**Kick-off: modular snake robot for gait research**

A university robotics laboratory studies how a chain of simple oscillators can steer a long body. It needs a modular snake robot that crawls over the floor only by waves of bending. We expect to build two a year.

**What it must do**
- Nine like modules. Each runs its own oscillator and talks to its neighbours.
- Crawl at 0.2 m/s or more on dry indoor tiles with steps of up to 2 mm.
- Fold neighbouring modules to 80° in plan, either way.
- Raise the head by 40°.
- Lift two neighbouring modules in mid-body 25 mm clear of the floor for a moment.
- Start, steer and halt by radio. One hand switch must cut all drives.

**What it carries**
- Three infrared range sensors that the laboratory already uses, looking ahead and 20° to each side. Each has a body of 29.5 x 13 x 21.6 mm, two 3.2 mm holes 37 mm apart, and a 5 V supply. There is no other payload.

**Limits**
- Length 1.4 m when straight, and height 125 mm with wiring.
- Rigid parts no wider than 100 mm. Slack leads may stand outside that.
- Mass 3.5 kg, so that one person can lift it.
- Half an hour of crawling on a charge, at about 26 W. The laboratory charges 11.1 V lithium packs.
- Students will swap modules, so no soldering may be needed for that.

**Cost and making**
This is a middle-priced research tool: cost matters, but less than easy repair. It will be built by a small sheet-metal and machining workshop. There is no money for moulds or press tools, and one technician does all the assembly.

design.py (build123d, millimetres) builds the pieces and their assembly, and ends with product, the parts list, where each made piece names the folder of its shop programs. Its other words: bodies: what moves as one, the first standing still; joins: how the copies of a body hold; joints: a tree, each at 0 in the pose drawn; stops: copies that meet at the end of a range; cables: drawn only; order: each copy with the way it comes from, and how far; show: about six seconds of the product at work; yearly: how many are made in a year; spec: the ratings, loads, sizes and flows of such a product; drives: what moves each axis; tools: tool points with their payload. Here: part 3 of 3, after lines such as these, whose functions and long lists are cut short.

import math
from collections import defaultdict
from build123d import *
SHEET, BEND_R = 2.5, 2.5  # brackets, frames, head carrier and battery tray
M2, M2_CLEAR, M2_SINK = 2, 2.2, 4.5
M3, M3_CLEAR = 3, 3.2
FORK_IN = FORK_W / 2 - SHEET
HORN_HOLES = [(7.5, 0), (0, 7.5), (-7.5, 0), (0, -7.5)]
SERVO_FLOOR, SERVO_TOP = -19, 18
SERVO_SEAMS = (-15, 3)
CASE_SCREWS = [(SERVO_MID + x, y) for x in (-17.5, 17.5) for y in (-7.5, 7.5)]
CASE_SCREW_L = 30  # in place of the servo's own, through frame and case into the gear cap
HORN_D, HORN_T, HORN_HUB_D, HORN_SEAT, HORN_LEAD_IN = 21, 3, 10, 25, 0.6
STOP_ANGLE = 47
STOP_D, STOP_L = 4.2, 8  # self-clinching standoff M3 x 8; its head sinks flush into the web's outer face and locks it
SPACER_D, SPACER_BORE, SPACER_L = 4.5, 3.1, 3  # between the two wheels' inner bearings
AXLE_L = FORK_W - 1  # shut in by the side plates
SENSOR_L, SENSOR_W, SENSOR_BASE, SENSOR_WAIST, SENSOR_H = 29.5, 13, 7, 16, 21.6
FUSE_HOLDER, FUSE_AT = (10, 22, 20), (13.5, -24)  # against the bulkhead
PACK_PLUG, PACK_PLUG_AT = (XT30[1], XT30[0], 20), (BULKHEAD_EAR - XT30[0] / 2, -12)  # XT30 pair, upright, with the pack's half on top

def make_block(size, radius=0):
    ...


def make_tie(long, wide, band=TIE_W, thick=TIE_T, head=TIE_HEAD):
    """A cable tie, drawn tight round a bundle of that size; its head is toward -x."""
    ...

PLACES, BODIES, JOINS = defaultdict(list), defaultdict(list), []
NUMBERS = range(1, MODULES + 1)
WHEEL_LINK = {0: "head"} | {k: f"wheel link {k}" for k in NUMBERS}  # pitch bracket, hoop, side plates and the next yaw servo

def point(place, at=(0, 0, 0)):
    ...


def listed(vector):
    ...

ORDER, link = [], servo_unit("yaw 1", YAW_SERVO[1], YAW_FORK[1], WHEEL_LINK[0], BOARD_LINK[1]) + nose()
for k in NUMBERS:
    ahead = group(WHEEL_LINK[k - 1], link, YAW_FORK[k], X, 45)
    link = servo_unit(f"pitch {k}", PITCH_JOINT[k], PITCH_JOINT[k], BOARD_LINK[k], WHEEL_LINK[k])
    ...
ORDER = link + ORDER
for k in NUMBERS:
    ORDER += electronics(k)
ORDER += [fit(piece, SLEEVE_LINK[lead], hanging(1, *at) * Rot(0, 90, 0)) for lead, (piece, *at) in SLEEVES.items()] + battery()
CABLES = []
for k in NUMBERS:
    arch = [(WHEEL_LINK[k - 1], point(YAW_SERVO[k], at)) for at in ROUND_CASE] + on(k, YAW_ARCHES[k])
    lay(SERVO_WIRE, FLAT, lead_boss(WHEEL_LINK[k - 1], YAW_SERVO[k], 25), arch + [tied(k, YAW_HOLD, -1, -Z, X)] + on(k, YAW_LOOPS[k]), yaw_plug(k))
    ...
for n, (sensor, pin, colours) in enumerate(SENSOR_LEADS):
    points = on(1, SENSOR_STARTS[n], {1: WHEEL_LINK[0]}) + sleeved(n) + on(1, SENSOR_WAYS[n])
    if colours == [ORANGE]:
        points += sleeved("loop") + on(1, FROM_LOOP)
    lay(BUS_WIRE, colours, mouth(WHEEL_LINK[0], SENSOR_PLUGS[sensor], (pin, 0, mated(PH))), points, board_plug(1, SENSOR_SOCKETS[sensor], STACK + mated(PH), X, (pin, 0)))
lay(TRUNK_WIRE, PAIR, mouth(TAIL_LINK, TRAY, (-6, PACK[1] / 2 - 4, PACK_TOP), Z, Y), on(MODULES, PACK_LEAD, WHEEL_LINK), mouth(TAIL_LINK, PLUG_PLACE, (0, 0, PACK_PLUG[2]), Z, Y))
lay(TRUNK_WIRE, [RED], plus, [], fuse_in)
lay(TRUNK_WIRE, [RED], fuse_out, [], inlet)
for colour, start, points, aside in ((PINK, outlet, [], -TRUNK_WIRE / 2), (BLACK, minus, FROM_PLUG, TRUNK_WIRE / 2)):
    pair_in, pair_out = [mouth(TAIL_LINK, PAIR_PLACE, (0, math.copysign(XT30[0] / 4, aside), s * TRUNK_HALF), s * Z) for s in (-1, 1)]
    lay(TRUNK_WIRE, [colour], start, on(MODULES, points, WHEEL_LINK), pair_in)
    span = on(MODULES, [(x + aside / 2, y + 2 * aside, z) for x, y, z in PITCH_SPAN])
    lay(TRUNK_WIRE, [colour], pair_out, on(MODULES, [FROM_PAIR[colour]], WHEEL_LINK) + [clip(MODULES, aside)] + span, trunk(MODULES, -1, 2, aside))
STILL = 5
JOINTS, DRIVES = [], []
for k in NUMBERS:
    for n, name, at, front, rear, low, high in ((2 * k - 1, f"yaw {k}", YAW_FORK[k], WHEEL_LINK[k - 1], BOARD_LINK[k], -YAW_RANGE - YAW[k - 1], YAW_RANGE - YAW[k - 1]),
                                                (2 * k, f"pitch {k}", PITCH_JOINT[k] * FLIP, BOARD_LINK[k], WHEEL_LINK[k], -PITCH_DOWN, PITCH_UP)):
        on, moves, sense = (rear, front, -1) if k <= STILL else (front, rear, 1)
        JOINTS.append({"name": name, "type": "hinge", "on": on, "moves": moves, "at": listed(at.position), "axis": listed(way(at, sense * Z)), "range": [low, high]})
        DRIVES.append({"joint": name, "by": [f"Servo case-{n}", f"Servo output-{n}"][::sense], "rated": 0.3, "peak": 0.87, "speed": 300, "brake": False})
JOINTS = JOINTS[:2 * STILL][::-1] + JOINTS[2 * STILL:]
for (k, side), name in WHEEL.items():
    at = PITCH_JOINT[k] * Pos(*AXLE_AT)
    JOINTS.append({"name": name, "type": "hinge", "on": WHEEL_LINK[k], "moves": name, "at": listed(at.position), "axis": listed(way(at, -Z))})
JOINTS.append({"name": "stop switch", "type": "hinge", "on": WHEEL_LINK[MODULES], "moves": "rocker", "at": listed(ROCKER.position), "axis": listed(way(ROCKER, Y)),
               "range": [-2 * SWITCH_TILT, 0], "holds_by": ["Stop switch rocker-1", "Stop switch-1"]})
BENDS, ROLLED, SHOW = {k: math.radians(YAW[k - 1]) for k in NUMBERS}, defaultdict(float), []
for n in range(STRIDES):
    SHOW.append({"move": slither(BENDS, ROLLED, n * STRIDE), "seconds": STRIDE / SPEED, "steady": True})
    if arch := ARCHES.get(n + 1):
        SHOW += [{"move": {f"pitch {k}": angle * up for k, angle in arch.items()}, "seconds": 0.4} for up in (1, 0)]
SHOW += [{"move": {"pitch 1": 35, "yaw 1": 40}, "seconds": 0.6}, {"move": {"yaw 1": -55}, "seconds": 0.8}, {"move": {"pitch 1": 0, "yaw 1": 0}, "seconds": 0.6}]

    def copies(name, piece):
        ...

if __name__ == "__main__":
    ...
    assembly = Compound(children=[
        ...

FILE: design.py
        *copies("Fuse holder", make_block(FUSE_HOLDER, 1)),  # Fuse holder
        *copies("Pack plug", make_block(PACK_PLUG, 1)),  # Pack plug
        *copies("Fuse tie", make_tie(FUSE_HOLDER[0] + SHEET, FUSE_HOLDER[1])),  # Fuse tie
        *copies("Plug tie", make_tie(PACK_PLUG[0] + SHEET, PACK_PLUG[1])),  # Plug tie
    ])


def made(folder, material="aluminium 5052-H32", finish="aluminium"):
    return {"folder": folder, "material": material, "finish": finish}


def bought(name, material, finish, grams, **more):
    return {"bought": name, "material": material, "finish": finish, "grams": grams} | more


def tapped(d, pitch, places, start, end):
    return [{"male": False, "d": d, "pitch": pitch, "from": [x, y, start], "to": [x, y, end]} for x, y in places]


SERVO = "hobby servo standard 47 g with round aluminium horn, metal gears, 6 V, 0.87 N m, 1.5 A at stall"
BEARING, IDLER_BEARING = "flanged ball bearing F693ZZ 3 x 8 x 4", "flanged ball bearing MF95ZZ 5 x 9 x 3"
SENSOR = "infrared range sensor, Sharp GP2Y0A02 type, 5 V 33 mA"
HEADER, SOCKET = "stacking pin header 2x13, 2.54 mm pitch, keyed: one pin left out", "pin socket 2x13, 2.54 mm pitch, 4.5 high, keyed: one way blanked"
SHORT, SUPPLY = "pin socket 2x4, 2.54 mm pitch, 4.5 high", "pin socket 2x5, 2.54 mm pitch, 4.5 high, keyed: one way blanked"
ROCKER_SWITCH = "rectangular rocker switch 21 x 15, cut-out 19.2 x 13, 1-pole, 14 V DC 20 A"
CABLE_TIE = bought("cable tie 2.5 x 100, nylon, 80 N", "pa66", "black plastic", 0.3, flexible=True)
TAPE = "self-adhesive hook-and-loop tape"

product = {
    "name": "Modular servo snake robot",
    "yearly": 2,
    "pieces": {
        "Yaw bracket": made("yaw_bracket"),
        "Pitch bracket": made("pitch_bracket"),
        "Servo frame": made("servo_frame"),
        "Hoop": made("hoop"),
        "Side plate right": made("side_plate_right"),
        "Side plate left": made("side_plate_left"),
        "Axle block": made("axle_block", "aluminium 6061-T6"),
        "Idler disc": made("idler_disc", "aluminium 6061-T6"),
        "Idler pin": made("idler_pin", "stainless steel 303", "stainless steel"),
        "Wheel hub": made("wheel_hub", "acetal (POM)", "black plastic"),
        "Drum": made("drum", "aluminium 6061-T6"),
        "Tyre": made("tyre", "rubber NR", "black rubber"),
        "Head carrier": made("head_carrier"),
        "Sensor post": made("sensor_post", "aluminium 6063-T6"),
        "Left post": made("left_post", "aluminium 6063-T6"),
        "Guard": made("guard", "aluminium 6063-T6"),
        "Right guard": made("right_guard", "aluminium 6063-T6"),
        "Battery tray": made("battery_tray"),
        "Switch box": made("switch_box", "PA12", "black plastic"),
        "Board cradle": made("board_cradle", "PA12", "black plastic"),
        "Power board": made("power_board", "FR4", "#35402f plastic"),
        "Controller board": made("controller_board", "FR4", "#5f9b78 plastic"),
        "Sensor board": made("sensor_board", "FR4", "#9a8a6e plastic"),
        "Servo case": bought(SERVO, "pa6, glass-filled", "black plastic", 44, threads=tapped(M2, 0.4, CASE_SCREWS, SERVO_SEAMS[1], SERVO_FLOOR + CASE_SCREW_L)),
        "Servo output": bought(SERVO, "aluminium 6061-T6", "black paint", 3, threads=tapped(M2, 0.4, HORN_HOLES, FORK_IN, FORK_IN - HORN_T) + tapped(M3, 0.5, [(0, 0)], HORN_SEAT, FORK_IN - 9)),
        "Ear grommet": bought("servo mounting grommet 3.3 x 7", "rubber NBR", "black rubber", 0.1),
        "Ear eyelet": bought("servo mounting eyelet 2.7 x 6", "brass", "brass", 0.2),
        "Bearing outer ring": bought(BEARING, "bearing steel", "steel", 0.7),
        "Bearing inner ring": bought(BEARING, "bearing steel", "steel", 0.25),
        "Idler bearing outer ring": bought(IDLER_BEARING, "bearing steel", "steel", 0.5),
        "Idler bearing inner ring": bought(IDLER_BEARING, "bearing steel", "steel", 0.2),
        "Wheel spacer": bought(f"brass spacer sleeve {SPACER_BORE} x {SPACER_D} x {SPACER_L}", "brass", "brass", 0.2),
        "Dowel": {"bought": "ISO2338 2x5"},
        "Stop post": {"bought": f"STANDOFF M3x{STOP_L}"},
        "Axle": bought(f"hardened and ground shaft 3 g6 x {AXLE_L}", "hardened shaft steel", "steel", 3.2),
        "Countersunk screw": {"bought": "ISO10642 M2x5", "finish": "stainless steel"},
        "Case screw": {"bought": f"ISO10642 M2x{CASE_SCREW_L}", "finish": "stainless steel"},
        "Ear screw": {"bought": "ISO7045 M2.5x8"},
        "Pan screw M2x3": {"bought": "ISO7045 M2x3"},
        "Pan screw M2x5": {"bought": "ISO7045 M2x5"},
        "Pan screw M3x5": {"bought": "ISO7045 M3x5"},
        "Pan screw M3x6": {"bought": "ISO7045 M3x6"},
        "Board screw": {"bought": "TAPPING 2x5"},
        "Cradle screw": {"bought": "TAPPING 2x6"},
        "Cap screw": {"bought": "ISO4762 M3x6", "finish": "blackened steel"},
        "Nut": {"bought": "ISO4032 M3"},
        "Fibre washer": bought("fibre washer 3.2 x 7 x 0.5", "phenolic laminate", "#c8503c plastic", 0.03),
        "Range sensor": bought(SENSOR, "ABS", "black plastic", 4.6),
        "Range sensor socket": bought(SENSOR, "PA6", "white plastic", 0.2),
        "Sensor socket": bought("JST PH board socket, 3 pins, 2 A", "PA6", "white plastic", 0.2),
        "Sensor plug": bought("JST PH crimp plug, 3 pins, 2 A", "PA6", "white plastic", 0.2),
        "Yaw socket": bought("shrouded keyed pin header 1x3, right-angle, 2.54 mm pitch, 3 A", "PA6", "black plastic", 0.35),
        "Logic socket": bought("JST PH board socket, 2 pins, 2 A", "PA6", "#d8301f plastic", 0.15),
        "Logic plug": bought("JST PH crimp plug, 2 pins, 2 A", "PA6", "#d8301f plastic", 0.15),
        "Bus socket": bought("JST ZH board socket, 3 pins, 1 A", "PA6", "black plastic", 0.1),
        "Bus plug": bought("JST ZH crimp plug, 3 pins, 1 A", "PA6", "black plastic", 0.1),
        "Bus plug pair": bought("in-line connector, 3 pins, 3 A, in heat-shrink sleeve", "PA6", "#2c2c2e plastic", 0.9),
        "Power header": bought("shrouded keyed pin header 1x2, 2.54 mm pitch, 3 A", "PA6", "#d8301f plastic", 0.25),
        "Power plug": bought("keyed crimp plug, 2 pins, 2.54 mm pitch, 3 A", "PA6", "#d8301f plastic", 0.3),
        "Servo header": bought("shrouded keyed pin header 1x3, 2.54 mm pitch, 3 A", "PA6", "black plastic", 0.3),
        "Servo plug": bought("keyed servo plug, 3 pins, 3 A", "PA6", "black plastic", 0.4),
        "Trunk plug pair": bought("JST RCY in-line connector, 2 pins, 3 A", "PA6", "#d8301f plastic", 0.8),
        "Trunk socket": bought("XT30U-F connector, 2 pins, 15 A, 30 A peak, with heat-shrink boot", "PA6", "#2c2c2e plastic", 1),
        "Trunk plug": bought("XT30U-M connector, 2 pins, 15 A, 30 A peak, with heat-shrink boot", "PA6", "#2c2c2e plastic", 1),
        "Branch fuse holder": bought("holder for a plug-in micro fuse, 5 A, wired in-line in heat-shrink sleeve", "PA6", "#2c2c2e plastic", 1.5),
        "Branch fuse": bought("plug-in micro fuse 6.35 x 9 with clear cap, 125 V 4 A", "PC", "clear", 0.5),
        "Trunk tie": CABLE_TIE,
        "Yaw lead tie": CABLE_TIE,
        "Logic lead tie": bought("cable tie 1.8 x 71, nylon, 36 N", "pa66", "black plastic", 0.1),
        "Trunk clip": bought("nylon P-clip for a 3 mm bundle, screw M2", "pa66", "natural white nylon", 0.2),
        "White sleeve": bought("cable sleeve 3.2 x 13", "PVC", "white plastic", 0.1),
        "Black sleeve": bought("cable sleeve 3.2 x 13", "PVC", "#2c2c2e plastic", 0.1),
        "Clear sleeve": bought("cable sleeve 3.2 x 13", "PVC", "clear", 0.1),
        "Stack header": bought(HEADER, "PBT-GF30", "black plastic", 0.5),
        "Stack header pins": bought(HEADER, "brass", "gold", 1.1),
        "Stack socket": bought(SOCKET, "PBT-GF30", "black plastic", 0.7),
        "Stack socket tails": bought(SOCKET, "phosphor bronze", "tin", 0.2),
        "Short socket": bought(SHORT, "PBT-GF30", "black plastic", 0.2),
        "Short socket tails": bought(SHORT, "phosphor bronze", "tin", 0.06),
        "Supply socket": bought(SUPPLY, "PBT-GF30", "black plastic", 0.25),
        "Supply socket tails": bought(SUPPLY, "phosphor bronze", "tin", 0.07),
        "Arm pad": bought(f"{TAPE}, 28 x 28", "felt", "#1c1c1e felt", 0.4),
        "Ring pad": bought(f"{TAPE}, 10 x 40", "felt", "#1c1c1e felt", 0.2),
        "Pack pad": bought("self-adhesive foam pad 30 x 16 x 2", "foam", "black foam", 0.2),
        "Wall pad": bought("self-adhesive foam pad 26 x 10 x 3", "foam", "black foam", 0.15),
        "Pack strap": bought("hook-and-loop strap 12 x 200", "felt", "#1c1c1e felt", 1.5),
        "Label": bought("self-adhesive label 24 x 9", "card", "white plastic", 0.02),
        "Tape patch": bought("polyimide adhesive tape 15 x 18", "PET", "#9a8450 plastic", 0.04),
        "Battery pack": bought("lithium polymer battery pack 3S, 11.1 V 1500 mAh 25 C, with protection board and thermistor", "lithium polymer", "black plastic", 116),
        "Stop switch": bought(ROCKER_SWITCH, "pa66", "black plastic", 3),
        "Stop switch rocker": bought(ROCKER_SWITCH, "pa66", "black plastic", 1),
        "Fuse holder": bought("in-line fuse holder with mini blade fuse 32 V 15 A", "PA6", "black plastic", 6),
        "Pack plug": bought("XT30 battery connector pair, 15 A, 30 A peak", "PA6", "black plastic", 2),
        "Fuse tie": CABLE_TIE,
        "Plug tie": CABLE_TIE,
    },
    "bodies": {WHEEL_LINK[STILL]: BODIES[WHEEL_LINK[STILL]]} | BODIES,
    "joins": JOINS,
    "joints": JOINTS,
    "stops": [{"joint": f"pitch {k}", "at": STOP_ANGLE, "between": [f"Stop post-{k}", f"Servo frame-{2 * k}"]} for k in NUMBERS],
    # The wheels carry the weight, and roll without skidding: from a soft start the gait asks about 0.2 N m of a yaw servo, at 180 degrees a second at most.
    # Pitch 1 holds the head up with 0.15 N m; an arch of two modules between wheels asks 0.46 N m for a moment.
    # No longer end is lifted: the servos can't hold out more than the head and one module, and a longer end sinks back onto its wheels.
    "drives": DRIVES,
    "tools": [{"on": "Range sensor-2", "at": listed(point(PLACES["Range sensor"][1], (SENSOR_H, 0, 0))), "payload_kg": 0}],  # it carries only its sensors
    # 11.1 V (12.6 full, 9.9 flat), 15 A: pack, XT30 plug, 15 A fuse, stop switch, then the pink and black trunk (1 mm2, 19 A). The stop switch cuts every drive.
    #   The gait draws 2.4 A. Nine stalled servos draw 11 A from a flat pack and leave 8.6 V at the head; all 18 draw 21 A at 11.1 V and leave 8.8 V.
    #   The trunk parts at a keyed XT30 pair (15 A) on each ring and on the battery tray, so a module comes out without solder; the half toward the pack is the shrouded socket.
    #   From that socket a link of trunk wire feeds the module's plug-in 4 A fuse (3.06 A at most), which lies ahead of all thinner wire. Every crimp contact takes one wire:
    #   servo branch (0.33 mm2, 2.9 A at most) by the red plug pair to the right red plug; logic lead (0.25 mm2) to the left red plug and a 0.5 A fuse.
    # 6 V, 3 A in each module: TPS5430 on the power board, which needs 7.7 V, for its two servos (1.5 A each at stall); its output capacitor is a 25 milliohm polymer one.
    #   It is off until controller pin PD5 turns it on; the modules do so in turn, 0.1 s apart.
    #   Yaw servo: pulses from PB1, shunt to ADC6, looped flat lead to the yaw socket. Pitch servo: PB2, ADC7, flat lead to the servo header.
    #   A controller lets go of a servo that draws over 1 A for 0.5 s or over 0.7 A for 5 s, and turns the rail off if the current stays.
    #   Each servo holds its own bridge and angle potentiometer; there are no brakes and no fans.
    # 5 V, 0.2 A in each module: AP63205 on the power board, which needs 5.5 V and has 7.4 V at worst, for the ATmega328P and its RS-485 transceiver.
    #   Bus: flat lead (A, B, and ground through 100 ohm; 0.13 mm2) from each "out" socket to the next "in" socket. After 0.2 s of silence the pulses stop.
    #   Right, middle and left range sensor (5 V, 33 mA each): ADC0, ADC1 and ADC2 of the first controller, by the sensor board.
    # 3.3 V, 15 mA on the sensor board: MCP1700, for the Bluetooth module on PD6 and PD7 of the first controller, which starts, steers and halts the robot.
    #   Gaits, servo zeros and new programs go in by radio or at the last module's free bus socket.
    # Tied plugs and squeezed clips keep 120 to 140 of trunk across each yaw joint and 95 across each pitch joint: enough for the whole range, and too short to reach the floor.
    # The yaw lead is tied inside the ring, 5 behind the edge on which the frame closes; the logic lead is tied to the cradle, 3 or more inside the hoop's sweep.
    "cables": CABLES,
    "order": ORDER,
    "show": SHOW,
    "spec": {"grams": 2600, "volts": 11.1, "watts": 26, "run_hours": 0.5},
}
